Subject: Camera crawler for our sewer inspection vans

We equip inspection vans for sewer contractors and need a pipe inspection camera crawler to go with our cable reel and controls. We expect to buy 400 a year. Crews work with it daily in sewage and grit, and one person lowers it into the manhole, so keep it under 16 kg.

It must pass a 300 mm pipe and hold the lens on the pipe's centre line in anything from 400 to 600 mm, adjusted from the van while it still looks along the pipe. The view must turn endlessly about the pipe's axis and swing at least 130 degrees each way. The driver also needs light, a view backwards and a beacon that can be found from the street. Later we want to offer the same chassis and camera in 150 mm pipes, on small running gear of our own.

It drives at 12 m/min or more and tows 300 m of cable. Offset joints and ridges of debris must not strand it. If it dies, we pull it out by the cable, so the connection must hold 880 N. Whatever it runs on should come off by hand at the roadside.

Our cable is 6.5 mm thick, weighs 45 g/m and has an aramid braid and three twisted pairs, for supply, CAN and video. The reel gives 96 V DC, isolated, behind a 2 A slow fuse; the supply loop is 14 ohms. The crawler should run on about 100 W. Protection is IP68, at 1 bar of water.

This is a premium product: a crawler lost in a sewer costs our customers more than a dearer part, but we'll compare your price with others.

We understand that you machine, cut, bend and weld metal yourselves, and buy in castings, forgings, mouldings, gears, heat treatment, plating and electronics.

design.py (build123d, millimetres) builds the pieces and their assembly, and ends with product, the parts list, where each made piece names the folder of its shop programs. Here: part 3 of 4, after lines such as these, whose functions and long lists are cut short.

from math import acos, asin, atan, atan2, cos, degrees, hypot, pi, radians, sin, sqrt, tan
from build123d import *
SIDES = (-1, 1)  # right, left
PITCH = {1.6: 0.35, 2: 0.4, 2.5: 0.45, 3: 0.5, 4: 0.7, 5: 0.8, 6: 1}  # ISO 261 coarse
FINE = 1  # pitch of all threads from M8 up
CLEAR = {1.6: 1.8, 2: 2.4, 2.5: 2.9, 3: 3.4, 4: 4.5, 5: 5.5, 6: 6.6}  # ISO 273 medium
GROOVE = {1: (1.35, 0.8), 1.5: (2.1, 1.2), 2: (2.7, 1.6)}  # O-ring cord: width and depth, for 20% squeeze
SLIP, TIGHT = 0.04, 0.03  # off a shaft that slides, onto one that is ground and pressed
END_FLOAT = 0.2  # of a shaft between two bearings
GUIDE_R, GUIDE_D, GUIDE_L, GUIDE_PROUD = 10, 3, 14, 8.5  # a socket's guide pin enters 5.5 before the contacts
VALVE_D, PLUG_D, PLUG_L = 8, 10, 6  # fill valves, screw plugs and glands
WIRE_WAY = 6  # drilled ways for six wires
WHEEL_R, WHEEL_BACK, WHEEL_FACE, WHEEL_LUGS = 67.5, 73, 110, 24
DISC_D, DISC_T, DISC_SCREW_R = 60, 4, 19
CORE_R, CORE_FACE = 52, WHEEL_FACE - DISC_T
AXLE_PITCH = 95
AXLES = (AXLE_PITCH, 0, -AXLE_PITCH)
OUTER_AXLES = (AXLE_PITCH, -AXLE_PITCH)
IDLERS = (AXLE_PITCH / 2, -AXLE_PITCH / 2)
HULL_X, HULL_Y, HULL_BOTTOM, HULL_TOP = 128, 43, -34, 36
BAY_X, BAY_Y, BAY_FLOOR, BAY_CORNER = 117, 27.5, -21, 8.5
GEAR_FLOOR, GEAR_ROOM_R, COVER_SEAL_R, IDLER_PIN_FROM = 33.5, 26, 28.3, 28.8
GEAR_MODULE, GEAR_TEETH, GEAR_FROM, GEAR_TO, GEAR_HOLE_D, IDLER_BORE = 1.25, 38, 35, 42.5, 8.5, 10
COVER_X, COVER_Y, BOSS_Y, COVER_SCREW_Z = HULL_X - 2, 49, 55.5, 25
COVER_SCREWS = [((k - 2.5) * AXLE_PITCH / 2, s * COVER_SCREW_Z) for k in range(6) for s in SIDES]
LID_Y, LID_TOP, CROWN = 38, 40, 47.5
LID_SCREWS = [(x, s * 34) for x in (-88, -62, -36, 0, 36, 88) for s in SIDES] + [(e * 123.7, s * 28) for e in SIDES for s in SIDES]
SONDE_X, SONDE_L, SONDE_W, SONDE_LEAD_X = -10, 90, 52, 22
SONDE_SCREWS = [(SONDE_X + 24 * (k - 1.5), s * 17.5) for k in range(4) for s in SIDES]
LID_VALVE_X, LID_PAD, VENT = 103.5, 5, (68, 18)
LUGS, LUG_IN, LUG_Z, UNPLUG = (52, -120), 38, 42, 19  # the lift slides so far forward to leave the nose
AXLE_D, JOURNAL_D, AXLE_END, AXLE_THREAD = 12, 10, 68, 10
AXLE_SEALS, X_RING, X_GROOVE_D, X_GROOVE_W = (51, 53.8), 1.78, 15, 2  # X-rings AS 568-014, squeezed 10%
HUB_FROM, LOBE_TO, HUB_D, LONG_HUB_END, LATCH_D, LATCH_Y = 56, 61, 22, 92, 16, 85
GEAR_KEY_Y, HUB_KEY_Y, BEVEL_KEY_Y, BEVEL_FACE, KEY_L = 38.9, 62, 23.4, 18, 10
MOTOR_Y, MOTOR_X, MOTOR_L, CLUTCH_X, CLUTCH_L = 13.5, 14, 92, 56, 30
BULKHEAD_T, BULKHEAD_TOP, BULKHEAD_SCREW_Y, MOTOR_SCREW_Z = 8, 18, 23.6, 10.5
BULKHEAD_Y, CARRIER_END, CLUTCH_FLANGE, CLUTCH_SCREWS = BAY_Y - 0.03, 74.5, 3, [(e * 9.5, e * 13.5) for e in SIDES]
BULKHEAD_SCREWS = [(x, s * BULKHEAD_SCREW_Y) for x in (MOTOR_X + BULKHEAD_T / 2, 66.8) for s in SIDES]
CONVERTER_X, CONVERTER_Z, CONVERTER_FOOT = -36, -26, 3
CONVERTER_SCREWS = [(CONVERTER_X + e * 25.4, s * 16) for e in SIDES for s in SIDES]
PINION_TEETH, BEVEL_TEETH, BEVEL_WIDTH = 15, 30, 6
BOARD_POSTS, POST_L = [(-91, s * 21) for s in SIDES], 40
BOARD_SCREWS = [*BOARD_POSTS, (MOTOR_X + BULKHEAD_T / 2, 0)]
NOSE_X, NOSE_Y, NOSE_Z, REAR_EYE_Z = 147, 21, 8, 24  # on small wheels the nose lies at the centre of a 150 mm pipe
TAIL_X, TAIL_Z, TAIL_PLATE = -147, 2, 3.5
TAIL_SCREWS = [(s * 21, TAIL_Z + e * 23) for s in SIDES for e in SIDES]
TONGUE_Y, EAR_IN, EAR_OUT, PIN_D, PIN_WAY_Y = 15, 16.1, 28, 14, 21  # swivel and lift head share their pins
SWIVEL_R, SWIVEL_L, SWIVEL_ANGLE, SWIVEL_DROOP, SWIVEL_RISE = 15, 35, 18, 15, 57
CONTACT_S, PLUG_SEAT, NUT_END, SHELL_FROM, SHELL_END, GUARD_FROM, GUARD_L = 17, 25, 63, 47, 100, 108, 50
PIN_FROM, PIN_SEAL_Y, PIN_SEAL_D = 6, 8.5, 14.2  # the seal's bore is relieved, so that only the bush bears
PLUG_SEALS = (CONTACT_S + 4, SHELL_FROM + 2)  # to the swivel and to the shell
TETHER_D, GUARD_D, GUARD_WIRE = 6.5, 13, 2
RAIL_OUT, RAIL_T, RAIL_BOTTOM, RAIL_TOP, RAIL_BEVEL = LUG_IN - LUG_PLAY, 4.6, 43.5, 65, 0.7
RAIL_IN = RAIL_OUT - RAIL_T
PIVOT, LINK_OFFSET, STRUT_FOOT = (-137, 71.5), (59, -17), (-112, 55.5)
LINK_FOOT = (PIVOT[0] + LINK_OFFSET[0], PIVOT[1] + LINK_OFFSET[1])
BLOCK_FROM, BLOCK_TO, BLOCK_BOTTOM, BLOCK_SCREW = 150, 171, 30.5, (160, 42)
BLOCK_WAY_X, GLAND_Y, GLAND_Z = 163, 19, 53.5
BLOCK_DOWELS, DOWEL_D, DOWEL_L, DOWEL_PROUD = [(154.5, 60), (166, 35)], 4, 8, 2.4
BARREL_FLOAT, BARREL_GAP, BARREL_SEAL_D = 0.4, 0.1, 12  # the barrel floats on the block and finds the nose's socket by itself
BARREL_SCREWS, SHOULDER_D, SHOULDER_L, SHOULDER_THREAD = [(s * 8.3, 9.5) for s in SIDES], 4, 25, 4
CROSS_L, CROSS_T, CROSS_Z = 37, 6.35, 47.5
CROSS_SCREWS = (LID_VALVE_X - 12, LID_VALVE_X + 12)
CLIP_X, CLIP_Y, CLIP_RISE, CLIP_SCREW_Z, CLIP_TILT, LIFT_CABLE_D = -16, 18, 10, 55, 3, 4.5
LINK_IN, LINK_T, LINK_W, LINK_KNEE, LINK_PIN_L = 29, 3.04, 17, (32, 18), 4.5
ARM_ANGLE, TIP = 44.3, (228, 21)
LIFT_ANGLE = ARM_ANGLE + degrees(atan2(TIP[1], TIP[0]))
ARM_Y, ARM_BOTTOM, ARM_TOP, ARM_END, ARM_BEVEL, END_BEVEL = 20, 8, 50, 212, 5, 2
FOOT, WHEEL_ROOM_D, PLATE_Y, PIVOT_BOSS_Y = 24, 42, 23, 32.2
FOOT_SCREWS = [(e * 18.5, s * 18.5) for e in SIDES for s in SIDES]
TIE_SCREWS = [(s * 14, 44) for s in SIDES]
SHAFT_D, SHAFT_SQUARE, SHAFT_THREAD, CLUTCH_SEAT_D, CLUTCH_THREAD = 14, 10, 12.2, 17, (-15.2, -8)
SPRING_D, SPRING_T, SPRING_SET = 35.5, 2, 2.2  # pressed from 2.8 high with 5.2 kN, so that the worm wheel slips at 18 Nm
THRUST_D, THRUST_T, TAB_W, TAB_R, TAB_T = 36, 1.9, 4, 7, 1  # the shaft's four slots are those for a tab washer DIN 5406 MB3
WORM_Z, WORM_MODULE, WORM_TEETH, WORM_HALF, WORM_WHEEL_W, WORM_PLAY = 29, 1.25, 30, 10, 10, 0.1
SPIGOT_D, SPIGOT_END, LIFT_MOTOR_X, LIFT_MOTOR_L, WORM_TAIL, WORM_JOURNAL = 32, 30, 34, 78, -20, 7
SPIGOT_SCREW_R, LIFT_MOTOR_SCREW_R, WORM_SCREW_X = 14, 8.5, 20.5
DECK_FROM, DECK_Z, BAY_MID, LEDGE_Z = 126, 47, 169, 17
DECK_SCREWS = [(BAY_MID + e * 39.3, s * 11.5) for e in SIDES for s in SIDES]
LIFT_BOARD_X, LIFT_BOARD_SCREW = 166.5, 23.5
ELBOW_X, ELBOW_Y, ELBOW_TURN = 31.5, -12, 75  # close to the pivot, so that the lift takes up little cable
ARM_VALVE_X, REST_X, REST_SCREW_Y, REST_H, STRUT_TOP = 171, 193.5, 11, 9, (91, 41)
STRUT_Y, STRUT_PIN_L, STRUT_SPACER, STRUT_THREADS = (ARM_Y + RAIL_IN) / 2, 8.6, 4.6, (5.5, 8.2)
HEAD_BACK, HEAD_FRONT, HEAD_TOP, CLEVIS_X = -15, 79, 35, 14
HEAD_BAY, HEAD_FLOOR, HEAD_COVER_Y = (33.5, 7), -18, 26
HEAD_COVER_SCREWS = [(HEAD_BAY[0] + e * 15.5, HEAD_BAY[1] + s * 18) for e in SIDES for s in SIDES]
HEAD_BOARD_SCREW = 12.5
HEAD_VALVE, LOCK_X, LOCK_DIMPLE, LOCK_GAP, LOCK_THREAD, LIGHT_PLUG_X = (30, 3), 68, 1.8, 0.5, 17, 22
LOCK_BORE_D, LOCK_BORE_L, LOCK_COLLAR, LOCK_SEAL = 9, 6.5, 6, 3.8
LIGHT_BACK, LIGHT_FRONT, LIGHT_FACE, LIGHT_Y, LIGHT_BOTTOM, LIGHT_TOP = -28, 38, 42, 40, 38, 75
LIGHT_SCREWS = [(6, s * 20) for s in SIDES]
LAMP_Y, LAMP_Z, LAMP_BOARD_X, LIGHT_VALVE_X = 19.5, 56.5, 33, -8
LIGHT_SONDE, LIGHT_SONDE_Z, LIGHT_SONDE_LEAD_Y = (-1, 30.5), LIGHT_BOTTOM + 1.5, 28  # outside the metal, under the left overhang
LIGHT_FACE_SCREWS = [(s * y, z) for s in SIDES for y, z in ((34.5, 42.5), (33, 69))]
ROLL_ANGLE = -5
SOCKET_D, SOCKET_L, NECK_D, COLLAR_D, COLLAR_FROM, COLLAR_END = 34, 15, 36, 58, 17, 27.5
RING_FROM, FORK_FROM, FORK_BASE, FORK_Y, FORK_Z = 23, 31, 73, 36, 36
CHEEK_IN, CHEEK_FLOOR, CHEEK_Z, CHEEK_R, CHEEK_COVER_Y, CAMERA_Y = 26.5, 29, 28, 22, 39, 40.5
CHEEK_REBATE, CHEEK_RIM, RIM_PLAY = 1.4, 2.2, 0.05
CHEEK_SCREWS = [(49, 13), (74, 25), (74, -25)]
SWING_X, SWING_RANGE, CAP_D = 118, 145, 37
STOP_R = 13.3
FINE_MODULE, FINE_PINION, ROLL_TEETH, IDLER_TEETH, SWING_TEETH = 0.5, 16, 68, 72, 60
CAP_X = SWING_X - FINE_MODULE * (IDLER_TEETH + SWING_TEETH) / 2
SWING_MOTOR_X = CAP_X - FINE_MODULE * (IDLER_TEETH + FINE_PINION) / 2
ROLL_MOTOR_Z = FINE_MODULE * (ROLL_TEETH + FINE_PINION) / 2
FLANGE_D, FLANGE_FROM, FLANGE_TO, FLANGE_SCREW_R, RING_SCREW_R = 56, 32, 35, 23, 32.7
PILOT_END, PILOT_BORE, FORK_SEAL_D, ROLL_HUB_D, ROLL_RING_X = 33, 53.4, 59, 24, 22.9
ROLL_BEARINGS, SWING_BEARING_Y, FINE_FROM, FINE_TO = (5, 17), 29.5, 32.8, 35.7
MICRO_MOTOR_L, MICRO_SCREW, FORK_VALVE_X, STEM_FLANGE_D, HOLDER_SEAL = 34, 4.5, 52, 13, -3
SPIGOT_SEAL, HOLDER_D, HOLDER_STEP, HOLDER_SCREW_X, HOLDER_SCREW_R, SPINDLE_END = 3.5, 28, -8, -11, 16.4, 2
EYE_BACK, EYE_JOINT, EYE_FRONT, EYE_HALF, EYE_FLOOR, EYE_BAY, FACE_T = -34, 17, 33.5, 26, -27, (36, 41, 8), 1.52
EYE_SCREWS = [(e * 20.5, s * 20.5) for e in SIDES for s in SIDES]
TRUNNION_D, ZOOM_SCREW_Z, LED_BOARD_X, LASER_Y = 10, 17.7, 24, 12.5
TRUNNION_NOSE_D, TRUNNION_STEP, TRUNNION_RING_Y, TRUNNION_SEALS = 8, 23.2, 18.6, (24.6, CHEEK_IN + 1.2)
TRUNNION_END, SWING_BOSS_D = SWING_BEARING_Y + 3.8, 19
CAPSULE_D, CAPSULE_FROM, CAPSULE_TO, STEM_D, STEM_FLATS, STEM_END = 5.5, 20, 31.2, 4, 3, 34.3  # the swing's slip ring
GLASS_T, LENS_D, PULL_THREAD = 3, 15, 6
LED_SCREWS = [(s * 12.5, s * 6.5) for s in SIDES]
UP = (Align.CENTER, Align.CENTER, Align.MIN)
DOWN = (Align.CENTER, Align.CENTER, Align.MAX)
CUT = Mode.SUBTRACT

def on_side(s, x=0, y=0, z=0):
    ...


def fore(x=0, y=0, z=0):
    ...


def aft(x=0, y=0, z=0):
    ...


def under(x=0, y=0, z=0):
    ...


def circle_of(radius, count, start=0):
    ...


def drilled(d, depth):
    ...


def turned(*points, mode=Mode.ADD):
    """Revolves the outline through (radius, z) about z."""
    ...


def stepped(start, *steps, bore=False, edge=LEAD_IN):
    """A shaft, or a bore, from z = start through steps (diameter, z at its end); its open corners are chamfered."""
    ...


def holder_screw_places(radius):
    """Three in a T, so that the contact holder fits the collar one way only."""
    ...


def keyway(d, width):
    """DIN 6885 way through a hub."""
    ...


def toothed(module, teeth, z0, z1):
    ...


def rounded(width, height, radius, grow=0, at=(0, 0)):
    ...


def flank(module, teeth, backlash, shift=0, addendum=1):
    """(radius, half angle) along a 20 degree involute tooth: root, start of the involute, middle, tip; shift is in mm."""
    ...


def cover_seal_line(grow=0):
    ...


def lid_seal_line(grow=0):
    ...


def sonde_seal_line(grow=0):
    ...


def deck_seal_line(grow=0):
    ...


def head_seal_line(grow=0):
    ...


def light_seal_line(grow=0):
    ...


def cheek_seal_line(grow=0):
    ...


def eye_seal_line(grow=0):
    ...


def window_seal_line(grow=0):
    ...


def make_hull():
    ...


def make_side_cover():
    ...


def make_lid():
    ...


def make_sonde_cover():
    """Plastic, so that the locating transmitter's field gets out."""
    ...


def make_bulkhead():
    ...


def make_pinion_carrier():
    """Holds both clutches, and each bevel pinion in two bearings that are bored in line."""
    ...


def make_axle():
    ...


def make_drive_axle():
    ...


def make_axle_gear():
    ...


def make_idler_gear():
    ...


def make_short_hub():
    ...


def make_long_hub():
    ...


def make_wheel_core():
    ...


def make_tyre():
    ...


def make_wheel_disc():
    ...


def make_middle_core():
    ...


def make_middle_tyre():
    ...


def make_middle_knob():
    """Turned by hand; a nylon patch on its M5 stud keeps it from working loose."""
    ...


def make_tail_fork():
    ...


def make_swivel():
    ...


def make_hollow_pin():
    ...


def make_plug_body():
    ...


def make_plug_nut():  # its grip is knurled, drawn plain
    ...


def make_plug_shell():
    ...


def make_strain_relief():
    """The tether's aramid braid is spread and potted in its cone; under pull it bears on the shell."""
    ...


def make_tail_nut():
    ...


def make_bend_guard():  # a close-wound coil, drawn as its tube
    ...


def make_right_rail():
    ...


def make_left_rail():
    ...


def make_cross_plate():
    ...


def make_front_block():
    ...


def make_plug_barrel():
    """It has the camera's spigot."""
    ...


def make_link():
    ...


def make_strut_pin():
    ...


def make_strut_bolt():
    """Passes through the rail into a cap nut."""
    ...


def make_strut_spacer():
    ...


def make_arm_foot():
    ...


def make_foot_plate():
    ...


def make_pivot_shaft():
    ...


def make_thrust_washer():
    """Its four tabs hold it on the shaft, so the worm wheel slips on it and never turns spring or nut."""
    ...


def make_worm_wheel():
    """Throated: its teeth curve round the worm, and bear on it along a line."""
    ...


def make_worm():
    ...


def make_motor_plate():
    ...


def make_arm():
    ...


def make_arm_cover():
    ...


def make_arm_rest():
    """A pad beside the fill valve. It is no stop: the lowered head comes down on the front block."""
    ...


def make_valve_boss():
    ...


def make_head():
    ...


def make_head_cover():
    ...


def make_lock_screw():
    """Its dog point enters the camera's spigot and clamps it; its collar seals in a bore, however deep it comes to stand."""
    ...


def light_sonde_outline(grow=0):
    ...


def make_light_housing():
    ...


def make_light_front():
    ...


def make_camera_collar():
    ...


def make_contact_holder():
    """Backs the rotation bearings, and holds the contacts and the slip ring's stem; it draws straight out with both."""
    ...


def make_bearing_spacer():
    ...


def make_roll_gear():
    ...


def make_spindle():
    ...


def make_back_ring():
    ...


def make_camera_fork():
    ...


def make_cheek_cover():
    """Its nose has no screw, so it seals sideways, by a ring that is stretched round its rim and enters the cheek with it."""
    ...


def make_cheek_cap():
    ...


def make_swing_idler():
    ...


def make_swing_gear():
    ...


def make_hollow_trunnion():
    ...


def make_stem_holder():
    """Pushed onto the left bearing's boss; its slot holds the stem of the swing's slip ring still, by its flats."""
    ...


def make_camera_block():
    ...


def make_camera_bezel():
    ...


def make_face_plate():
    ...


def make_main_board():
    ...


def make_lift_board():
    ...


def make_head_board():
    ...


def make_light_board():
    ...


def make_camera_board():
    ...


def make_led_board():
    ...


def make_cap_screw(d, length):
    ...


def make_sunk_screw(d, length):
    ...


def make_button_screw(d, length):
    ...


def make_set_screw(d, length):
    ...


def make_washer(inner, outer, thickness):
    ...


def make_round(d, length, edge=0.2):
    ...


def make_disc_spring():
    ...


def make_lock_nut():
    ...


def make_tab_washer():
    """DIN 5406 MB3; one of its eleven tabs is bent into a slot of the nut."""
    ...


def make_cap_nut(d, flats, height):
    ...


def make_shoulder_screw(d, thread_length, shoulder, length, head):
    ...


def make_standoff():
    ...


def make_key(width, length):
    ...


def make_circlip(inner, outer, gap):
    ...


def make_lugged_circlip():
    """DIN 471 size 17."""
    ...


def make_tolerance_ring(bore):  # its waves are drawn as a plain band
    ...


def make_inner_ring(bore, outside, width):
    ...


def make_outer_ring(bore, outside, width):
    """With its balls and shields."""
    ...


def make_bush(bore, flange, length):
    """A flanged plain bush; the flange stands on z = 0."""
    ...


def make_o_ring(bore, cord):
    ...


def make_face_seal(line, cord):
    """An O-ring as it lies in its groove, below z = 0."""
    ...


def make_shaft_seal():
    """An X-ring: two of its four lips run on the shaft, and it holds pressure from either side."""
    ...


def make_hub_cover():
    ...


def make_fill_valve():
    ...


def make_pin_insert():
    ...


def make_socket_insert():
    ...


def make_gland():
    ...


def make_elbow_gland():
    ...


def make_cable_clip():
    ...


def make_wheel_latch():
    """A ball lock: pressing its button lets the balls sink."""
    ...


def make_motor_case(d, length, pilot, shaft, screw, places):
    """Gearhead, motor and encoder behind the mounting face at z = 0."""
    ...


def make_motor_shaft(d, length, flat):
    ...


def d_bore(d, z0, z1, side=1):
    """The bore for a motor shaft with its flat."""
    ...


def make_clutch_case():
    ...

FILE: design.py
def make_clutch_rotor():
    with BuildPart() as rotor:
        add(make_motor_shaft(6, 24, 16.2))
        stepped(-CLUTCH_L, (16, -10), (6, -5), edge=0)
        d_bore(6, -CLUTCH_L, 9 - CLUTCH_L)
        with Locations((0, 0, -CLUTCH_L)):
            Cone(3.6, 2.4, 1.2, align=UP, mode=CUT)  # leads the motor's shaft in
    return rotor.part


def bevel_teeth(teeth, mate):
    """A straight bevel gear's rim, with the apex at the origin and its back toward +z."""
    cone, reach = atan2(teeth, mate), GEAR_MODULE * hypot(teeth, mate) / 2
    back_r, small = reach * tan(cone), 1 - BEVEL_WIDTH / reach
    side = [(r * cos(a) - back_r, r * sin(a)) for r, a in flank(GEAR_MODULE, teeth / cos(cone), 0.08)[1:]]
    side.insert(0, (-1.6 * GEAR_MODULE, side[0][1]))

    def point(height, across=0):
        return Vector(reach * sin(cone) + height * cos(cone), across, reach * cos(cone) - height * sin(cone))

    outline = [point(h, -w) for h, w in side] + [point(h, w) for h, w in reversed(side)]
    tooth = Solid.make_loft([Wire.make_polygon([p * size for p in outline]) for size in (small, 1)], ruled=True)
    root, heel = point(-1.25 * GEAR_MODULE), point(-2.6 * GEAR_MODULE)
    turned((0, root.Z * small), (root.X * small, root.Z * small), (root.X, root.Z), (heel.X, heel.Z), (0, heel.Z))
    with PolarLocations(0, teeth):
        add(tooth)


def make_bevel_gear():
    with BuildPart() as gear:
        bevel_teeth(BEVEL_TEETH, PINION_TEETH)
        stepped(BEVEL_FACE - MOTOR_Y, (18, BAY_Y - 0.5 - MOTOR_Y), (14.5, GEAR_FLOOR - 5 - MOTOR_Y), edge=0)
        Cylinder(JOURNAL_D / 2, 40, mode=CUT)
        with PolarLocations(0, 2):
            keyway(JOURNAL_D, 3)
    return gear.part


def make_bevel_pinion():
    back = AXLE_PITCH - CLUTCH_X - BULKHEAD_T
    with BuildPart() as pinion:
        bevel_teeth(PINION_TEETH, BEVEL_TEETH)
        stepped(19.5, (12.5, AXLE_PITCH - CARRIER_END), (JOURNAL_D + 0.01, back - 1), (8, back - END_FLOAT), edge=0)
        d_bore(6, 0, back, -1)
    return pinion.part


def make_fine_pinion(width):
    with BuildPart() as pinion:
        toothed(FINE_MODULE, FINE_PINION, 0, width)
        d_bore(3, 0, width)
    return pinion.part


def strut_eye():
    Cylinder(5, 3.8, rotation=(90, 0, 0))
    Cylinder(3, 5, rotation=(90, 0, 0), mode=CUT)


def make_strut_rod():
    with BuildPart() as rod:
        stepped(4, (3.6, 8), (4, 62), edge=0)
        strut_eye()
    return rod.part


def make_strut_tube():
    with BuildPart() as tube:
        stepped(-78, (12, -8), (3.6, -4), edge=1)
        strut_eye()
        stepped(-78, (4.06, -20), bore=True, edge=0)
    return tube.part


def make_zoom_module():
    with BuildPart() as zoom:
        extrude(Plane.XY.offset(EYE_FLOOR) * rounded(25, 29, 3), 36)
        extrude(Plane.XY.offset(EYE_FLOOR) * rounded(10, 40.6, 2), 2)
        stepped(9, (LENS_D, 29))
        with Locations(*[(y, z, 4) for y, z in LED_SCREWS]):
            Cylinder(2, LED_BOARD_X - 4, align=UP)
        with Locations(*[(y, z, LED_BOARD_X) for y, z in LED_SCREWS]):
            drilled(2, 5)
        with Locations(*[(0, s * ZOOM_SCREW_Z, EYE_FLOOR + 2) for s in SIDES]):
            drilled(CLEAR[2], 2)
        with Locations((0, 0, 29)):
            Cone(4.5, 6.5, 1.5, align=DOWN, mode=CUT)
    return zoom.part


def make_slip_ring_stem():
    with BuildPart() as stem:
        stepped(-2, (STEM_FLANGE_D - SLIP, 1), (6, SPINDLE_END), edge=0.2)
    return stem.part


def make_slip_ring_capsule():
    with BuildPart() as capsule:
        stepped(SPINDLE_END, (12.3, 21.5))
        extrude(Plane.XY.offset(SPINDLE_END) * rounded(16, 3.1, 0.5), 1)
    return capsule.part


def make_swing_ring_capsule():
    with BuildPart() as capsule:
        stepped(CAPSULE_FROM, (CAPSULE_D - SLIP, CAPSULE_TO), edge=0.2)
    return capsule.part

def make_swing_ring_stem():
    with BuildPart() as stem:
        stepped(CAPSULE_TO, (STEM_D, STEM_END), edge=0)
        with Locations(*[(0, s * (STEM_FLATS + 1) / 2, TRUNNION_END + 0.1) for s in SIDES]):
            Box(STEM_D, 1, 2, align=UP, mode=CUT)
    return stem.part


def make_converter():
    """A quarter brick; its base plate gives the heat to the hull's floor."""
    with BuildPart() as brick:
        extrude(rounded(57.9, 36.8, 1.5, at=(CONVERTER_X, 0)), CONVERTER_FOOT)
        extrude(rounded(57.9, 26.5, 1.5, at=(CONVERTER_X, 0)), 12.7)
        with Locations(*[(x, y, CONVERTER_FOOT) for x, y in CONVERTER_SCREWS]):
            drilled(CLEAR[2.5], CONVERTER_FOOT)
    return brick.part


def make_slab(outline, thickness):
    with BuildPart() as slab:
        extrude(outline, thickness)
    return slab.part


HULL = Pos(0, 0, WHEEL_R)
SWIVEL = HULL * Pos(TAIL_X, 0, TAIL_Z) * Rot(0, SWIVEL_ANGLE, 0)
PLUG = SWIVEL * aft()
SHAFT = HULL * on_side(1, PIVOT[0], 0, PIVOT[1])
ARM = HULL * Pos(PIVOT[0], 0, PIVOT[1]) * Rot(0, -ARM_ANGLE, 0)
WORM = ARM * fore(0, 0, WORM_Z) * Rot(0, 0, -90)
LINK = HULL * Pos(LINK_FOOT[0], 0, LINK_FOOT[1]) * Rot(0, -LIFT_ANGLE, 0)
HEAD = Pos((ARM * Pos(TIP[0], 0, TIP[1])).position)
CAMERA = HEAD * Pos(HEAD_FRONT, 0, 0)
FORK = CAMERA * Rot(ROLL_ANGLE, 0, 0)
EYE = FORK * Pos(SWING_X, 0, 0)


def at(frame, x=0, y=0, z=0):
    return list((frame * Pos(x, y, z)).position)


def way(frame, x=0, y=0, z=0):
    return list((frame * Pos(x, y, z)).position - frame.position)


STRUT_ENDS = Vector(at(HULL, STRUT_FOOT[0], -STRUT_Y, STRUT_FOOT[1])), Vector(at(ARM, STRUT_TOP[0], -STRUT_Y, STRUT_TOP[1]))
STRUT_LEAN = Rot(0, (STRUT_ENDS[1] - STRUT_ENDS[0]).get_angle(Vector(0, 0, 1)), 0)


# ================================================================ words of the product
def copies(name, *numbers):
    return [f"{name}-{n}" for n in numbers]


def every(name, count):
    return copies(name, *range(1, count + 1))


def ones(*names):
    return [f"{name}-1" for name in names]


def bearing(name, *numbers):
    return copies(f"{name} inner ring", *numbers) + copies(f"{name} outer ring", *numbers)


def joined(how, firsts, seconds):
    """Joins copy to copy; a single second copy takes all the first ones."""
    return [[a, b, how] for a, b in zip(firsts, seconds * len(firsts) if len(seconds) == 1 else seconds)]


def put(names, toward=None, travel=40):
    step = {"put": [names] if isinstance(names, str) else names}
    return {**step, "from": toward, "travel": travel} if toward else step


def stretch(names):
    """O-rings and clips are opened over their seats."""
    return {**put(names), "in_place": "opened"}


def group(name, *steps):
    return {"group": name, "steps": list(steps)}


def thread(male, d, start, end):
    return {"male": male, "d": d, "pitch": PITCH.get(d, FINE), "from": list(start), "to": list(end)}


def axial(male, d, z0, z1):
    return thread(male, d, (0, 0, z0), (0, 0, z1))


def face_threads(d, places, z=0):
    return [thread(False, d, (x, y, z), (x, y, z - 2.5 * d)) for x, y in places]


def bought(name, material, finish, grams=None, threads=None):
    words = {"bought": name, "material": material, "finish": finish, "grams": grams, "threads": threads}
    return {word: value for word, value in words.items() if value}


if __name__ == "__main__":
    axle_places = [HULL * on_side(s, x) for s in SIDES for x in AXLES]
    outer_places = [HULL * on_side(s, x) for s in SIDES for x in OUTER_AXLES]
    front_places, middle_places = axle_places[::3], axle_places[1::3]
    idler_places = [HULL * on_side(s, x) for s in SIDES for x in IDLERS]
    motor_lines = [HULL * fore(0, s * MOTOR_Y) * Rot(0, 0, 90 - 90 * s) for s in SIDES]  # x points outboard
    pin_places = [frame * on_side(s) for frame in (HULL * Pos(TAIL_X, 0, TAIL_Z), HEAD) for s in SIDES]
    plate_places = [ARM * on_side(s) * Rot(0, 0, 90 + 90 * s) for s in SIDES]
    link_pins = [HULL * on_side(-s, LINK_FOOT[0], -RAIL_IN, LINK_FOOT[1]) for s in SIDES]
    link_pins += [HEAD * on_side(s, LINK_OFFSET[0], EAR_OUT, LINK_OFFSET[1]) for s in SIDES]
    link_gaps = [RAIL_IN - LINK_IN - LINK_T] * 2 + [LINK_IN - EAR_OUT] * 2
    strut_pins = [HULL * on_side(1, STRUT_FOOT[0], -RAIL_IN, STRUT_FOOT[1]), ARM * on_side(-1, STRUT_TOP[0], ARM_Y, STRUT_TOP[1])]
    rail_screws = [HULL * on_side(s, x, RAIL_OUT, z) for x, z in (PIVOT, BLOCK_SCREW) for s in SIDES]
    clip_place = HULL * on_side(-1, CLIP_X, -RAIL_IN, CLIP_SCREW_Z) * Rot(0, 0, 180 + CLIP_TILT)
    elbow_place = ARM * under(ELBOW_X, ELBOW_Y, ARM_BOTTOM) * Rot(0, 0, -ELBOW_TURN)
    sockets = [CAMERA, HULL * Pos(NOSE_X, 0, NOSE_Z)]
    contact_places = [SWIVEL * aft(-CONTACT_S), sockets[1] * aft(-SOCKET_L), CAMERA * aft(-SOCKET_L),
                      HEAD * under(LIGHT_PLUG_X, 0, HEAD_TOP)]  # z points to the live side, which has the sockets
    plug_places = [p * Pos(0, 0, EAR_OUT + 2.5) for p in pin_places] + [HULL * Pos(BLOCK_WAY_X, y, RAIL_TOP - 0.8) for y in (0, GLAND_Y)]
    plug_places += [HULL * on_side(1, BLOCK_WAY_X, RAIL_IN - 0.1, GLAND_Z)]
    valve_places = [HULL * Pos(LID_VALVE_X, 0, LID_TOP), ARM * under(ARM_VALVE_X, 0, ARM_BOTTOM - 8),
                    HEAD * on_side(-1, HEAD_VALVE[0], EAR_OUT - 1.5, HEAD_VALVE[1]), HEAD * on_side(1, LIGHT_VALVE_X, LIGHT_Y - 3, LAMP_Z - 2),
                    FORK * under(FORK_VALVE_X, 0, 3 - FORK_Z)]
    rear_eyes = [HULL * fore(-HULL_X, 0, REAR_EYE_Z), HEAD * fore(LIGHT_BACK, 0, LAMP_Z)]
    cheeks = [FORK * on_side(s) for s in SIDES]
    clutch_face = SHAFT * under(0, 0, -WORM_WHEEL_W / 2)
    lift_motor = WORM * under(0, 0, LIFT_MOTOR_X)
    roll_motor = FORK * aft(FLANGE_TO, 0, ROLL_MOTOR_Z)
    roll_shaft = roll_motor * Rot(0, 0, 180 / FINE_PINION)
    swing_motor = FORK * on_side(-1, SWING_MOTOR_X, CHEEK_FLOOR - 3) * Rot(0, 0, 90)
    drive_holes = [(0, e * MOTOR_SCREW_Z) for e in SIDES]
    lift_holes = circle_of(LIFT_MOTOR_SCREW_R, 4)
    micro_holes = [(s * MICRO_SCREW, 0) for s in SIDES]

    def placed(piece, places, shift=Pos()):
        return [place * shift * piece for place in places]

    def up(z):
        return Pos(0, 0, z)

    assembly = Compound(children=[
        HULL * make_hull(),  # Hull-1
        *placed(make_side_cover(), middle_places),  # Side cover
        *placed(make_face_seal(cover_seal_line, 1.5), middle_places, up(HULL_Y)),  # Cover seal
        *placed(make_sunk_screw(3, 12), [p * Pos(x, z, COVER_Y) for p in middle_places for x, z in COVER_SCREWS]),  # Cover screw
        HULL * make_lid(),  # Lid-1
        HULL * up(HULL_TOP) * make_face_seal(lid_seal_line, 1.5),  # Lid seal-1
        *placed(make_sunk_screw(3, 10), [HULL * Pos(x, y, LID_TOP) for x, y in LID_SCREWS]),  # Lid screw
        HULL * Pos(*VENT, LID_TOP + LID_PAD) * make_button_screw(4, 8),  # Vent screw-1
        HULL * make_sonde_cover(),  # Sonde cover-1
        HULL * under(0, 0, LID_TOP) * make_face_seal(sonde_seal_line, 1.5),  # Sonde seal-1
        *placed(make_cap_screw(2.5, 8), [HULL * under(x, y, HULL_TOP + 1) for x, y in SONDE_SCREWS]),  # Sonde screw
        HULL * Pos(SONDE_X - 7, 0, LID_TOP) * make_slab(rounded(56, 14, 2), 4.5),  # Sonde coil-1
        *placed(make_fill_valve(), valve_places),  # Fill valve
        *placed(make_round(17.9, 2), rear_eyes),  # Rear window
        *placed(make_round(12 - SLIP, 14), rear_eyes, up(2.2)),  # Rear camera
        rear_eyes[0] * up(2.6) * make_o_ring(15, 1.5),  # Window O-ring-1
        *placed(make_socket_insert(), contact_places),  # Socket insert
        *placed(make_pin_insert(), contact_places),  # Pin insert
        *placed(make_round(GUIDE_D, GUIDE_L, 0.3), sockets, aft(GUIDE_PROUD - SOCKET_L, 0, GUIDE_R)),  # Guide pin
        *placed(make_lock_screw(), sockets, Pos(LOCK_X - HEAD_FRONT, 0, HEAD_TOP + LOCK_GAP)),  # Lock screw
        *placed(make_o_ring(6.5, 1.5), sockets, Pos(LOCK_X - HEAD_FRONT, 0, HEAD_TOP + LOCK_GAP - LOCK_SEAL)),  # Lock O-ring
        HULL * up(CONVERTER_Z) * make_converter(),  # Converter-1
        *placed(make_cap_screw(2.5, 8), [HULL * Pos(x, y, CONVERTER_Z + CONVERTER_FOOT) for x, y in CONVERTER_SCREWS]),  # Converter screw
        HULL * up(BULKHEAD_TOP) * make_main_board(),  # Main board-1
        *placed(make_standoff(), [HULL * Pos(x, y, BULKHEAD_TOP - POST_L) for x, y in BOARD_POSTS]),  # Standoff
        *placed(make_cap_screw(3, 6), [HULL * Pos(x, y, BULKHEAD_TOP + 1.6) for x, y in BOARD_SCREWS]),  # Main board screw

        HULL * Pos(MOTOR_X, 0, 0) * make_bulkhead(),  # Bulkhead-1
        HULL * make_pinion_carrier(),  # Pinion carrier-1
        *placed(make_cap_screw(3, 35), [HULL * Pos(x, y, BULKHEAD_TOP - 9.5) for x, y in BULKHEAD_SCREWS]),  # Bulkhead screw
        *placed(make_motor_case(26, MOTOR_L, (13 - SLIP, 2), 6, 3, drive_holes), motor_lines, up(MOTOR_X)),  # Drive motor
        *placed(make_motor_shaft(6, 20, 10), motor_lines, up(MOTOR_X)),  # Drive motor shaft
        *placed(make_clutch_case(), motor_lines, up(CLUTCH_X)),  # Clutch case
        *placed(make_clutch_rotor(), motor_lines, up(CLUTCH_X)),  # Clutch rotor
        *placed(make_cap_screw(3, 10), [p * Pos(*hole, MOTOR_X + BULKHEAD_T - 3) for p in motor_lines for hole in drive_holes]),  # Drive screw
        *placed(make_cap_screw(3, 8), [p * under(*hole, CLUTCH_X - CLUTCH_FLANGE) for p in motor_lines for hole in CLUTCH_SCREWS]),  # Clutch screw
        *placed(make_inner_ring(6, 13, 5), motor_lines, up(CLUTCH_X + 3)),  # Pinion bearing inner ring
        *placed(make_outer_ring(6, 13, 5), motor_lines, up(CLUTCH_X + 3)),  # Pinion bearing outer ring
        *placed(make_bevel_pinion(), motor_lines, up(AXLE_PITCH) * Rot(0, 180, 0)),  # Bevel pinion
        *placed(make_inner_ring(10, 19, 5), motor_lines, up(CARRIER_END - 5)),  # Pinion hub bearing inner ring
        *placed(make_outer_ring(10, 19, 5), motor_lines, up(CARRIER_END - 5)),  # Pinion hub bearing outer ring
        *placed(make_bevel_gear(), front_places, up(MOTOR_Y)),  # Bevel gear
        *placed(make_key(3, KEY_L), [p * Rot(0, 0, a) for p in front_places for a in (0, 180)], Pos(JOURNAL_D / 2, 0, BEVEL_KEY_Y)),  # Bevel key
        *placed(make_circlip(8, 16, 6.5), front_places, up(BEVEL_FACE - 1)),  # Bevel clip
        *placed(make_drive_axle(), front_places),  # Drive axle
        *placed(make_axle(), [HULL * on_side(s, x) for s in SIDES for x in AXLES[1:]]),  # Axle
        *placed(make_axle_gear(), axle_places),  # Axle gear
        *placed(make_key(4, 8), axle_places, Pos(AXLE_D / 2, 0, GEAR_KEY_Y)),  # Gear key
        *placed(make_inner_ring(10, 19, 5), axle_places, up(GEAR_FLOOR - 5)),  # Hull bearing inner ring
        *placed(make_outer_ring(10, 19, 5), axle_places, up(GEAR_FLOOR - 5)),  # Hull bearing outer ring
        *placed(make_inner_ring(12, 24, 6), axle_places, up(HULL_Y)),  # Cover bearing inner ring
        *placed(make_outer_ring(12, 24, 6), axle_places, up(HULL_Y)),  # Cover bearing outer ring
        *placed(make_shaft_seal(), [p * up(y) for p in axle_places for y in AXLE_SEALS]),  # Shaft seal
        *placed(make_idler_gear(), idler_places, Rot(0, 0, 180 / GEAR_TEETH)),  # Idler gear
        *placed(make_bush(8, 15, 7.5), idler_places, under(0, 0, GEAR_FROM)),  # Idler bush
        *placed(make_round(8, 18, 0.8), idler_places, up(IDLER_PIN_FROM)),  # Idler pin

        *placed(make_key(3, KEY_L), axle_places, Pos(JOURNAL_D / 2, 0, HUB_KEY_Y)),  # Hub key
        *placed(make_long_hub(), outer_places),  # Long hub
        *placed(make_washer(5.3, 15, 1.2), outer_places, up(AXLE_END + 0.3)),  # Hub washer
        *placed(make_button_screw(5, 10), outer_places, up(AXLE_END + 1.5)),  # Hub screw
        *placed(make_hub_cover(), outer_places, up(AXLE_END + 4.5)),  # Hub cover
        *placed(make_wheel_core(), outer_places),  # Wheel core
        *placed(make_tyre(), outer_places),  # Tyre
        *placed(make_wheel_latch(), outer_places),  # Wheel latch
        *placed(make_wheel_disc(), outer_places),  # Wheel disc
        *placed(make_button_screw(5, 10), [p * Pos(x, y, WHEEL_FACE - 2.8)
                                           for p in outer_places for x, y in circle_of(DISC_SCREW_R, 3, 90)]),  # Disc screw
        *placed(make_short_hub(), middle_places),  # Short hub
        *placed(make_middle_core(), middle_places),  # Middle core
        *placed(make_middle_tyre(), middle_places),  # Middle tyre
        *placed(make_middle_knob(), middle_places),  # Middle knob

        HULL * make_tail_fork(),  # Tail fork-1
        *placed(make_cap_screw(5, 10), [HULL * aft(-HULL_X - TAIL_PLATE, y, z) for y, z in TAIL_SCREWS]),  # Tail screw
        HULL * fore(0.6 - HULL_X, PIN_WAY_Y, TAIL_Z) * make_o_ring(8, 1.5),  # Tail O-ring-1
        SWIVEL * make_swivel(),  # Swivel-1
        *placed(make_hollow_pin(), pin_places),  # Hollow pin
        *placed(make_o_ring(11.5, 1.5), pin_places, up(PIN_SEAL_Y)),  # Pin O-ring
        *placed(make_bush(PIN_D, 22, 5), pin_places, up(TONGUE_Y)),  # Pin bush
        *placed(make_set_screw(PLUG_D, PLUG_L), plug_places),  # Screw plug
        PLUG * make_plug_body(),  # Plug body-1
        *placed(make_o_ring(16.5, 1), [PLUG * up(z) for z in PLUG_SEALS]),  # Plug O-ring
        PLUG * make_plug_nut(),  # Plug nut-1
        PLUG * make_strain_relief(),  # Strain relief-1
        PLUG * make_plug_shell(),  # Plug shell-1
        PLUG * up(SHELL_END - 12.5) * make_washer(TETHER_D, 11, 7),  # Cable seal-1
        PLUG * make_tail_nut(),  # Tail nut-1
        PLUG * up(GUARD_FROM) * make_bend_guard(),  # Bend guard-1

        HULL * make_right_rail(),  # Right rail-1
        HULL * make_left_rail(),  # Left rail-1
        *placed(make_button_screw(5, 10), [HULL * on_side(s, x, HULL_Y, LUG_Z) for s in SIDES for x in LUGS]),  # Lug screw
        *placed(make_washer(6.4, 14, 1.2), rail_screws),  # Rail washer
        *placed(make_button_screw(6, 12), rail_screws, up(1.2)),  # Rail screw
        HULL * Pos(LID_VALVE_X, 0, CROSS_Z) * make_cross_plate(),  # Cross plate-1
        *placed(make_button_screw(3, 10), [HULL * on_side(s, x, RAIL_OUT, CROSS_Z) for s in SIDES for x in CROSS_SCREWS]),  # Cross screw
        HULL * make_front_block(),  # Front block-1
        HULL * fore(0, 0, NOSE_Z) * make_plug_barrel(),  # Plug barrel-1
        HULL * fore(NOSE_X - SPIGOT_SEAL, 0, NOSE_Z) * make_o_ring(31.5, 1.5),  # Barrel O-ring-1
        HULL * fore(BLOCK_FROM - GROOVE[2][1] / 2, 0, NOSE_Z) * make_o_ring(BARREL_SEAL_D, 2),  # Barrel face O-ring-1
        *placed(make_shoulder_screw(3, SHOULDER_THREAD, SHOULDER_D, SHOULDER_L, 7),
                [HULL * fore(BLOCK_TO - SHOULDER_L, y, NOSE_Z + z) for y, z in BARREL_SCREWS]),  # Barrel screw
        *placed(make_round(DOWEL_D, DOWEL_L, 0.4), [HULL * on_side(s, x, RAIL_IN + DOWEL_PROUD - DOWEL_L, z)
                                                    for s in SIDES for x, z in BLOCK_DOWELS]),  # Block dowel
        HULL * aft(BLOCK_FROM, GLAND_Y, GLAND_Z) * make_gland(),  # Gland-1
        clip_place * make_cable_clip(),  # Cable clip-1
        clip_place * up(RAIL_IN - CLIP_Y) * make_button_screw(4, 20),  # Clip screw-1
        *placed(make_link(), [LINK * on_side(-1, 0, y) for y in (LINK_IN, -LINK_IN - LINK_T)]),  # Link
        *placed(make_bush(6, 12, 4), [p * under(0, 0, gap) for p, gap in zip(link_pins, link_gaps)]),  # Link bush
        *placed(make_shoulder_screw(5, 9, 6, LINK_PIN_L, 11), link_pins),  # Link screw
        *placed(make_cap_nut(5, 8, 7), link_pins[:2], under(0, 0, -RAIL_T)),  # Cap nut
        Pos(STRUT_ENDS[0]) * STRUT_LEAN * make_strut_rod(),  # Strut rod-1
        Pos(STRUT_ENDS[1]) * STRUT_LEAN * make_strut_tube(),  # Strut tube-1
        strut_pins[0] * make_strut_bolt(),  # Strut bolt-1
        strut_pins[0] * under(0, 0, -RAIL_T) * make_cap_nut(4, 7, 5.5),  # Strut nut-1
        strut_pins[1] * make_strut_pin(),  # Strut pin-1
        *placed(make_strut_spacer(), strut_pins),  # Strut spacer

        SHAFT * make_pivot_shaft(),  # Pivot shaft-1
        *placed(make_o_ring(12.5, 1), [SHAFT * up(s * ARM_Y) for s in SIDES]),  # Shaft O-ring
        ARM * on_side(1) * Rot(0, 0, -90) * make_worm_wheel(),  # Worm wheel-1
        clutch_face * make_thrust_washer(),  # Thrust washer-1
        clutch_face * up(THRUST_T) * make_disc_spring(),  # Disc spring-1
        clutch_face * up(THRUST_T + SPRING_SET) * make_tab_washer(),  # Tab washer-1
        clutch_face * up(THRUST_T + SPRING_SET + TAB_T) * make_lock_nut(),  # Clutch nut-1
        ARM * make_arm_foot(),  # Arm foot-1
        *placed(make_foot_plate(), plate_places),  # Foot plate
        *placed(make_o_ring(39.5, 1.5), plate_places, up(ARM_Y - 2)),  # Foot O-ring
        *placed(make_bush(SHAFT_D, 22, 9), plate_places, up(PIVOT_BOSS_Y)),  # Pivot bush
        *placed(make_sunk_screw(3, 8), [p * Pos(x, z, PLATE_Y) for p in plate_places for x, z in FOOT_SCREWS]),  # Foot screw
        WORM * make_worm(),  # Worm-1
        WORM * fore(7.5, 0, WORM_SCREW_X) * make_set_screw(4, 5),  # Worm set screw-1
        WORM * up(FOOT - END_FLOAT / 2) * make_inner_ring(12, 24, 6),  # Worm bearing inner ring-1
        WORM * up(FOOT - END_FLOAT / 2) * make_outer_ring(12, 24, 6),  # Worm bearing outer ring-1
        WORM * up(WORM_TAIL) * make_inner_ring(8, 22, WORM_JOURNAL),  # Tail bearing inner ring-1
        WORM * up(WORM_TAIL) * make_outer_ring(8, 22, WORM_JOURNAL),  # Tail bearing outer ring-1
        WORM * make_motor_plate(),  # Motor plate-1
        *placed(make_cap_screw(2, 8), [WORM * Pos(x, y, LIFT_MOTOR_X) for x, y in circle_of(SPIGOT_SCREW_R, 4)]),  # Motor plate screw
        lift_motor * make_motor_case(22, LIFT_MOTOR_L, (10 - SLIP, 2), 6, 2, lift_holes),  # Lift motor-1
        lift_motor * make_motor_shaft(6, 16, 12),  # Lift motor shaft-1
        *placed(make_cap_screw(2, 5), [lift_motor * Pos(x, y, 1.5) for x, y in lift_holes]),  # Lift motor screw
        ARM * make_arm(),  # Arm-1
        WORM * up(FOOT + 1) * make_o_ring(SPIGOT_D, 1.5),  # Arm O-ring-1
        *placed(make_cap_screw(4, 50), [ARM * aft(7 - FOOT, y, z) for y, z in TIE_SCREWS]),  # Tie screw
        ARM * make_arm_cover(),  # Arm cover-1
        ARM * up(DECK_Z) * make_face_seal(deck_seal_line, 1.5),  # Arm seal-1
        *placed(make_sunk_screw(2.5, 8), [ARM * Pos(x, y, ARM_TOP) for x, y in DECK_SCREWS]),  # Arm cover screw
        ARM * Pos(LIFT_BOARD_X, 0, LEDGE_Z) * make_lift_board(),  # Lift board-1
        *placed(make_cap_screw(2.5, 6), [ARM * Pos(LIFT_BOARD_X + e * LIFT_BOARD_SCREW, 0, LEDGE_Z + 1.6) for e in SIDES]),  # Lift board screw
        elbow_place * make_elbow_gland(),  # Elbow gland-1
        ARM * under(ARM_VALVE_X, 0, ARM_BOTTOM) * make_valve_boss(),  # Valve boss-1
        ARM * under(ARM_VALVE_X, 0, ARM_BOTTOM + 0.6) * make_o_ring(9, 1.5),  # Boss O-ring-1
        ARM * under(REST_X, 0, ARM_BOTTOM) * make_arm_rest(),  # Arm rest-1
        *placed(make_cap_screw(3, 12), [ARM * under(REST_X, s * REST_SCREW_Y, ARM_BOTTOM - REST_H + 1.5) for s in SIDES]),  # Rest screw
        *placed(make_round(WIRE_WAY + 0.15, 4), [ARM * fore(TIP[0] + 8.5, 0, TIP[1]), HEAD * aft(-10, PIN_WAY_Y)]),  # Sealing plug

        HEAD * make_head(),  # Head-1
        HEAD * make_head_cover(),  # Head cover-1
        HEAD * on_side(-1, 0, GROOVE[1][1] - HEAD_COVER_Y) * make_face_seal(head_seal_line, 1),  # Head seal-1
        *placed(make_sunk_screw(2.5, 6), [HEAD * on_side(1, x, HEAD_COVER_Y + 2.28, z) for x, z in HEAD_COVER_SCREWS]),  # Head cover screw
        HEAD * on_side(1, HEAD_BAY[0], HEAD_FLOOR, HEAD_BAY[1]) * make_head_board(),  # Head board-1
        *placed(make_cap_screw(2.5, 6), [HEAD * on_side(1, HEAD_BAY[0], HEAD_FLOOR + 1.6, HEAD_BAY[1] + e * HEAD_BOARD_SCREW)
                                         for e in SIDES]),  # Head board screw
        HEAD * make_light_housing(),  # Light housing-1
        HEAD * Pos(LIGHT_PLUG_X, 0, HEAD_TOP - 0.6) * make_o_ring(15, 1.5),  # Light O-ring-1
        *placed(make_cap_screw(4, 45), [HEAD * Pos(x, y, LIGHT_TOP - 4.2) for x, y in LIGHT_SCREWS]),  # Light screw
        HEAD * make_light_front(),  # Light front-1
        HEAD * fore(LIGHT_FRONT) * make_face_seal(light_seal_line, 1),  # Light seal-1
        *placed(make_sunk_screw(2.5, 8), [HEAD * fore(LIGHT_FACE, y, z) for y, z in LIGHT_FACE_SCREWS]),  # Light front screw
        *placed(make_round(24.9, 2), [HEAD * aft(LIGHT_FACE, s * LAMP_Y, LAMP_Z) for s in SIDES]),  # Lamp window
        HEAD * fore(LAMP_BOARD_X, 0, LAMP_Z) * make_light_board(),  # Light board-1
        *placed(make_cap_screw(2.5, 6), [HEAD * fore(LAMP_BOARD_X + 1.6, s * LAMP_Y, LAMP_Z) for s in SIDES]),  # Light board screw
        HEAD * up(LIGHT_SONDE_Z - 4.5) * make_slab(light_sonde_outline(), 4.5),  # Light sonde coil-1

        CAMERA * fore() * make_camera_collar(),  # Camera collar-1
        CAMERA * fore(-SPIGOT_SEAL) * make_o_ring(31.5, 1.5),  # Spigot O-ring-1
        CAMERA * fore(RING_FROM + 2.2) * make_o_ring(33, 1.5),  # Rotation O-ring-1
        CAMERA * fore() * make_contact_holder(),  # Contact holder-1
        CAMERA * fore(HOLDER_SEAL) * make_o_ring(24.5, 1),  # Holder O-ring-1
        CAMERA * fore() * make_bearing_spacer(),  # Bearing spacer-1
        *placed(make_inner_ring(17, 26, 5), [CAMERA * fore(x) for x in ROLL_BEARINGS]),  # Roll bearing inner ring
        *placed(make_outer_ring(17, 26, 5), [CAMERA * fore(x) for x in ROLL_BEARINGS]),  # Roll bearing outer ring
        CAMERA * fore() * make_roll_gear(),  # Roll gear-1
        CAMERA * fore(ROLL_RING_X) * make_tolerance_ring(ROLL_HUB_D),  # Roll tolerance ring-1
        *placed(make_sunk_screw(2.5, 6), [CAMERA * fore() * p for p in holder_screw_places(HOLDER_SCREW_R)]),  # Holder screw
        CAMERA * fore() * make_slip_ring_stem(),  # Slip ring stem-1
        FORK * fore() * make_slip_ring_capsule(),  # Slip ring capsule-1

        FORK * fore() * make_spindle(),  # Spindle-1
        FORK * fore(ROLL_BEARINGS[0] - 1) * make_lugged_circlip(),  # Spindle circlip-1
        *placed(make_sunk_screw(3, 8), [FORK * aft(FLANGE_FROM, y, z) for y, z in circle_of(FLANGE_SCREW_R, 4, 45)]),  # Spindle screw
        FORK * fore() * make_back_ring(),  # Back ring-1
        FORK * fore(FORK_FROM + 0.4) * make_o_ring(FORK_SEAL_D - 1, 1),  # Fork O-ring-1
        *placed(make_cap_screw(2.5, 8), [FORK * aft(RING_FROM + 5, y, z) for y, z in circle_of(RING_SCREW_R, 4, 45)]),  # Ring screw
        FORK * make_camera_fork(),  # Camera fork-1
        roll_motor * make_motor_case(12, MICRO_MOTOR_L, (4 - SLIP, 1), 3, 1.6, micro_holes),  # Roll motor-1
        roll_shaft * make_motor_shaft(3 - SLIP, 7, 4),  # Roll motor shaft-1
        swing_motor * make_motor_case(12, MICRO_MOTOR_L, (4 - SLIP, 1), 3, 1.6, micro_holes),  # Swing motor-1
        swing_motor * make_motor_shaft(3 - SLIP, 9.7, 4),  # Swing motor shaft-1
        *placed(make_fine_pinion(3), [roll_shaft * up(4), swing_motor * up(6.7)]),  # Fine pinion
        *placed(make_cap_screw(1.6, 4), [p * Pos(x, y, 1.3) for p in (roll_motor, swing_motor) for x, y in micro_holes]),  # Micro motor screw
        *placed(make_cheek_cover(), cheeks),  # Cheek cover
        *placed(make_face_seal(cheek_seal_line, 1), cheeks, up(FORK_Y - (CHEEK_REBATE - GROOVE[1][1]) / 2)),  # Cheek seal
        *placed(make_cap_screw(2, 5), [p * Pos(x, z, FORK_Y + 1) for p in cheeks for x, z in CHEEK_SCREWS]),  # Cheek screw
        *placed(make_cheek_cap(), cheeks, Pos(CAP_X, 0, 0)),  # Cheek cap
        *placed(make_o_ring(3.5, 1), cheeks, Pos(CAP_X, 0, FORK_Y - GROOVE[1][1] / 2)),  # Cap O-ring
        *placed(make_sunk_screw(3, 10), cheeks, Pos(CAP_X, 0, CAMERA_Y)),  # Cap screw
        cheeks[0] * Pos(CAP_X, 0, 0) * Rot(0, 0, 180 / IDLER_TEETH) * make_swing_idler(),  # Swing idler-1
        cheeks[1] * Pos(CAP_X, 0, CHEEK_FLOOR) * make_camera_board(),  # Camera board-1
        *placed(make_inner_ring(10, 15, 3), cheeks, Pos(SWING_X, 0, SWING_BEARING_Y)),  # Swing bearing inner ring
        *placed(make_outer_ring(10, 15, 3), cheeks, Pos(SWING_X, 0, SWING_BEARING_Y)),  # Swing bearing outer ring
        cheeks[1] * Pos(SWING_X + STOP_R, 0, CHEEK_FLOOR) * make_cap_screw(3, 5),  # Stop screw-1
        EYE * on_side(-1) * make_swing_gear(),  # Swing gear-1
        EYE * on_side(1) * make_hollow_trunnion(),  # Hollow trunnion-1
        EYE * on_side(1) * make_swing_ring_capsule(),  # Swing ring capsule-1
        EYE * on_side(1) * make_swing_ring_stem(),  # Swing ring stem-1
        EYE * on_side(1) * make_stem_holder(),  # Stem holder-1
        *placed(make_o_ring(8.5, 1), [p * Pos(SWING_X, 0, y) for p in cheeks for y in TRUNNION_SEALS]),  # Trunnion O-ring
        *placed(make_tolerance_ring(TRUNNION_NOSE_D), cheeks, Pos(SWING_X, 0, TRUNNION_RING_Y)),  # Swing tolerance ring
        EYE * make_camera_block(),  # Camera block-1
        EYE * fore() * make_zoom_module(),  # Zoom module-1
        *placed(make_cap_screw(2, 5), [EYE * fore(EYE_FLOOR + 2, 0, s * ZOOM_SCREW_Z) for s in SIDES]),  # Zoom screw
        EYE * fore(LED_BOARD_X) * make_led_board(),  # LED board-1
        *placed(make_cap_screw(2, 5), [EYE * fore(LED_BOARD_X + 1, y, z) for y, z in LED_SCREWS]),  # LED board screw
        *placed(make_round(6, 4.5), [EYE * fore(LED_BOARD_X + 1, s * LASER_Y) for s in SIDES]),  # Laser
        EYE * make_camera_bezel(),  # Camera bezel-1
        EYE * fore(EYE_JOINT) * make_face_seal(eye_seal_line, 1),  # Bezel seal-1
        EYE * fore(LED_BOARD_X + 1) * make_washer(LENS_D, LENS_D + 3, 6.2),  # Lens gasket-1
        EYE * fore(EYE_FRONT - GLASS_T) * make_face_seal(window_seal_line, 1.5),  # Window seal-1
        EYE * fore(EYE_FRONT - GLASS_T) * make_slab(rounded(*EYE_BAY, 2), GLASS_T),  # Camera window-1
        EYE * fore(EYE_FRONT) * make_face_plate(),  # Face plate-1
        *placed(make_button_screw(2.5, 25), [EYE * fore(EYE_FRONT + FACE_T, y, z) for y, z in EYE_SCREWS]),  # Face screw
    ])

    # ------------------------------------------------------------ pieces
    ALLOY, STAINLESS, SHEET, GEAR_STEEL = "aluminium 6061-T6", "stainless steel 303", "stainless steel 304", "alloy steel 42CrMo4"
    MADE = [
        (ALLOY, "aluminium", ["Hull", "Side cover", "Bulkhead", "Pinion carrier", "Middle core", "Plug barrel", "Foot plate",
                              "Motor plate", "Arm", "Arm rest", "Head", "Head cover", "Light housing", "Light front", "Contact holder",
                              "Bearing spacer", "Camera fork", "Cheek cover", "Camera block"]),
        (ALLOY, "dark grey anodised", ["Lid"]),
        (ALLOY, "black anodised", ["Wheel core", "Camera collar"]),
        ("stainless steel 420", "stainless steel", ["Drive axle", "Axle"]),
        (STAINLESS, "stainless steel", ["Long hub", "Short hub", "Wheel disc", "Middle knob", "Tail fork", "Swivel",
                                        "Hollow pin", "Plug body", "Plug nut", "Plug shell", "Strain relief", "Tail nut", "Front block", "Strut bolt",
                                        "Strut pin", "Strut spacer", "Pivot shaft", "Arm foot", "Arm cover", "Valve boss", "Lock screw",
                                        "Roll gear", "Spindle", "Back ring", "Cheek cap", "Swing gear", "Hollow trunnion", "Camera bezel"]),
        (SHEET, "stainless steel", ["Right rail", "Left rail", "Link", "Cross plate", "Thrust washer", "Face plate", "Bend guard"]),
        (GEAR_STEEL, "steel", ["Axle gear", "Idler gear", "Worm"]),
        ("phosphor bronze", "bronze", ["Worm wheel"]),
        ("brass C360", "brass", ["Swing idler"]),
        ("acetal (POM)", "black plastic", ["Sonde cover", "Stem holder"]),
        ("rubber NBR", "black rubber", ["Tyre", "Middle tyre"]),
        ("FR4", "green plastic", ["Main board", "Lift board", "Head board", "Light board", "Camera board", "LED board"]),
    ]
    STANDARD = {
        "ISO10642 M3x12": ["Cover screw"], "ISO10642 M3x10": ["Lid screw", "Cap screw"], "ISO10642 M3x8": ["Foot screw", "Spindle screw"],
        "ISO10642 M2.5x8": ["Arm cover screw", "Light front screw"], "ISO10642 M2.5x6": ["Head cover screw", "Holder screw"],
        "ISO7380 M2.5x25": ["Face screw"], "ISO7380 M3x10": ["Cross screw"], "ISO7380 M4x20": ["Clip screw"],
        "ISO7380 M5x10": ["Hub screw", "Disc screw", "Lug screw"], "ISO7380 M6x12": ["Rail screw"],
        "ISO4762 M1.6x4": ["Micro motor screw"], "ISO4762 M2x8": ["Motor plate screw"], "ISO4762 M2.5x8": ["Ring screw", "Sonde screw", "Converter screw"],
        "ISO4762 M2x5": ["Lift motor screw", "Cheek screw", "Zoom screw", "LED board screw"],
        "ISO4762 M2.5x6": ["Lift board screw", "Head board screw", "Light board screw"],
        "ISO4762 M3x6": ["Main board screw"], "ISO4762 M3x8": ["Clutch screw"], "ISO4762 M3x10": ["Drive screw"], "ISO4762 M3x12": ["Rest screw"],
        "ISO4762 M3x35": ["Bulkhead screw"], "ISO4762 M4x45": ["Light screw"], "ISO4762 M4x50": ["Tie screw"], "ISO4762 M5x10": ["Tail screw"],
        "ISO4026 M4x5": ["Worm set screw"], "DIN6799 8": ["Bevel clip"],
        "ISO2338 8x18": ["Idler pin"], "ISO2338 3x14": ["Guide pin"], "ISO2338 4x8": ["Block dowel"],
        "ORING 3.5x1": ["Cap O-ring"], "ORING 8.5x1": ["Trunnion O-ring"], "ORING 12.5x1": ["Shaft O-ring"], "ORING 11.5x1.5": ["Pin O-ring"],
        "ORING 16.5x1": ["Plug O-ring"], "ORING 58x1": ["Fork O-ring"], "ORING 6.5x1.5": ["Lock O-ring"], "ORING 12x2": ["Barrel face O-ring"],
        "ORING 8x1.5": ["Tail O-ring"], "ORING 15x1.5": ["Window O-ring", "Light O-ring"], "ORING 31.5x1.5": ["Spigot O-ring", "Barrel O-ring"],
        "ORING 9x1.5": ["Boss O-ring"], "ORING 24.5x1": ["Holder O-ring"],
        "ORING 32x1.5": ["Arm O-ring"], "ORING 33x1.5": ["Rotation O-ring"], "ORING 39.5x1.5": ["Foot O-ring"],
    }
    BEARINGS = {"Hull": "BEARING 6800", "Cover": "BEARING 6901", "Pinion": "BEARING 686", "Pinion hub": "BEARING 6800", "Worm": "BEARING 6901",
                "Tail": "BEARING 608", "Roll": "BEARING 6803", "Swing": "thin-section ball bearing 6700, 10 x 15 x 3"}
    FACE_SEALS = {"Cover": "188 x 1.5", "Lid": "182 x 1.5", "Sonde": "78 x 1.5", "Arm": "58 x 1.5", "Head": "37 x 1", "Light": "54 x 1",
                  "Cheek": "68 x 1", "Bezel": "47 x 1", "Window": "45 x 1.5"}
    DRIVE_MOTOR = "planetary DC gear motor 26 mm, 24 V 20 W, 103:1, with encoder"
    CLUTCH = "electromagnetic tooth clutch 26 mm, 24 V 3 W, 2.5 Nm, open without power, with flange and floating input hub"
    LIFT_MOTOR = "planetary DC gear motor 22 mm, 24 V 6 W, 439:1, with encoder"
    ROLL_MOTOR = "DC gear motor 12 mm, 12 V 1.2 W, 380:1, 7 mm shaft, with encoder"
    SWING_MOTOR = "DC gear motor 12 mm, 12 V 1.2 W, 380:1, 10 mm shaft, with encoder"
    GAS_STRUT = "gas spring 12/4, 30 mm stroke, 120 N, with eyes"
    SLIP_RING = "capsule slip ring 12.5 mm, 6 ways, 2 A, with driving lugs"
    SWING_RING = "miniature capsule slip ring 5.5 x 11.2 mm, 6 ways, 1 A, gold on gold"
    SPRING_STRIP = "stainless spring steel 301", "stainless steel"

    pieces = {name: {"folder": name.lower().replace(" ", "_"), "material": material, "finish": finish}
              for material, finish, names in MADE for name in names}
    pieces |= {name: {"bought": size} if size.startswith("ORING") else bought(size, SHEET, "stainless steel")
               for size, names in STANDARD.items() for name in names}
    pieces |= {f"{name} bearing {part} ring": bought(size, "bearing steel 100Cr6", "steel")
               for name, size in BEARINGS.items() for part in ("inner", "outer")}
    pieces |= {f"{name} seal": bought(f"O-ring {size} NBR 70", "rubber NBR", "black rubber") for name, size in FACE_SEALS.items()}
    pieces |= {
        "Drive motor": bought(DRIVE_MOTOR, "steel", "steel", 270, face_threads(3, drive_holes)),
        "Drive motor shaft": bought(DRIVE_MOTOR, "steel", "steel", 6),
        "Clutch case": bought(CLUTCH, "steel", "blackened steel", 88),
        "Clutch rotor": bought(CLUTCH, "steel", "steel", 35),
        "Lift motor": bought(LIFT_MOTOR, "steel", "steel", 150, face_threads(2, lift_holes)),
        "Lift motor shaft": bought(LIFT_MOTOR, "steel", "steel", 5),
        "Roll motor": bought(ROLL_MOTOR, "steel", "steel", 17, face_threads(1.6, micro_holes)),
        "Roll motor shaft": bought(ROLL_MOTOR, "steel", "steel"),
        "Swing motor": bought(SWING_MOTOR, "steel", "steel", 17, face_threads(1.6, micro_holes)),
        "Swing motor shaft": bought(SWING_MOTOR, "steel", "steel"),
        "Bevel pinion": bought("stock bevel gear, module 1.25, 15 teeth, hardened, 6 mm D bore, hub ground to 10 m5", "steel", "steel"),
        "Bevel gear": bought("stock bevel gear, module 1.25, 30 teeth, hardened, 10 mm bore with two keyways", "steel", "steel"),
        "Fine pinion": bought("stock pinion, module 0.5, 16 teeth, 3 mm D bore", "brass C360", "brass"),
        "Gear key": bought("parallel key DIN 6885 A 4 x 4 x 8", "steel C45", "steel"),
        "Bevel key": bought("parallel key DIN 6885 A 3 x 3 x 10", "steel C45", "steel"),
        "Hub key": bought("parallel key DIN 6885 A 3 x 3 x 10, stainless", SHEET, "stainless steel"),
        "Idler bush": bought("flanged polymer bush 8 x 10 x 7.5", "acetal (POM)", "dark grey plastic"),
        "Pin bush": bought("flanged polymer bush 14 x 16 x 5", "acetal (POM)", "dark grey plastic"),
        "Pivot bush": bought("flanged polymer bush 14 x 16 x 9", "acetal (POM)", "dark grey plastic"),
        "Link bush": bought("flanged polymer bush 6 x 8 x 4", "acetal (POM)", "dark grey plastic"),
        "Shaft seal": bought("X-ring 12.42 x 1.78 NBR 80, for rotary shafts", "rubber NBR", "black rubber"),
        "Lens gasket": bought("black rubber sleeve 15 x 18 x 6.2, 40 Shore A", "rubber EPDM", "black rubber"),
        "Roll tolerance ring": bought("tolerance ring 23 x 24 x 4, slips at 1.3 Nm", *SPRING_STRIP) | {"flexible": True},
        "Swing tolerance ring": bought("tolerance ring 7 x 8 x 4, slips at 1.1 Nm", *SPRING_STRIP) | {"flexible": True},
        "Converter": bought("quarter-brick DC/DC converter, 43 to 160 V in, 24 V 6.3 A out, potted, with leads", ALLOY, "black plastic", 75),
        "Cable seal": bought("cable sealing ring 6.5 x 11 x 7 NBR", "rubber NBR", "black rubber"),
        "Hub washer": bought("sealing washer M5, 15 mm, with bonded O-ring", SHEET, "stainless steel"),
        "Hub cover": bought("push-in cap 16 mm with pull tab", "LDPE", "black plastic"),
        "Wheel latch": bought("push-button ball lock 16 mm, M20 x 1", SHEET, "blackened steel", 45, [axial(True, 20, LONG_HUB_END + 1, CORE_FACE)]),
        "Rail washer": bought("washer 6.4 x 14 x 1.2", SHEET, "stainless steel"),
        "Disc spring": bought("disc spring washer DIN 2093 35.5 x 18.3 x 2, 2.8 high when free", "spring steel", "blackened steel"),
        "Tab washer": bought("tab washer DIN 5406 MB3", "steel", "steel"),
        "Clutch nut": bought("lock nut DIN 981 KM3, M17 x 1", "steel", "steel", None, [axial(False, CLUTCH_SEAT_D, 0, 5)]),
        "Spindle circlip": bought("circlip DIN 471 17 x 1", "spring steel", "blackened steel") | {"flexible": True},
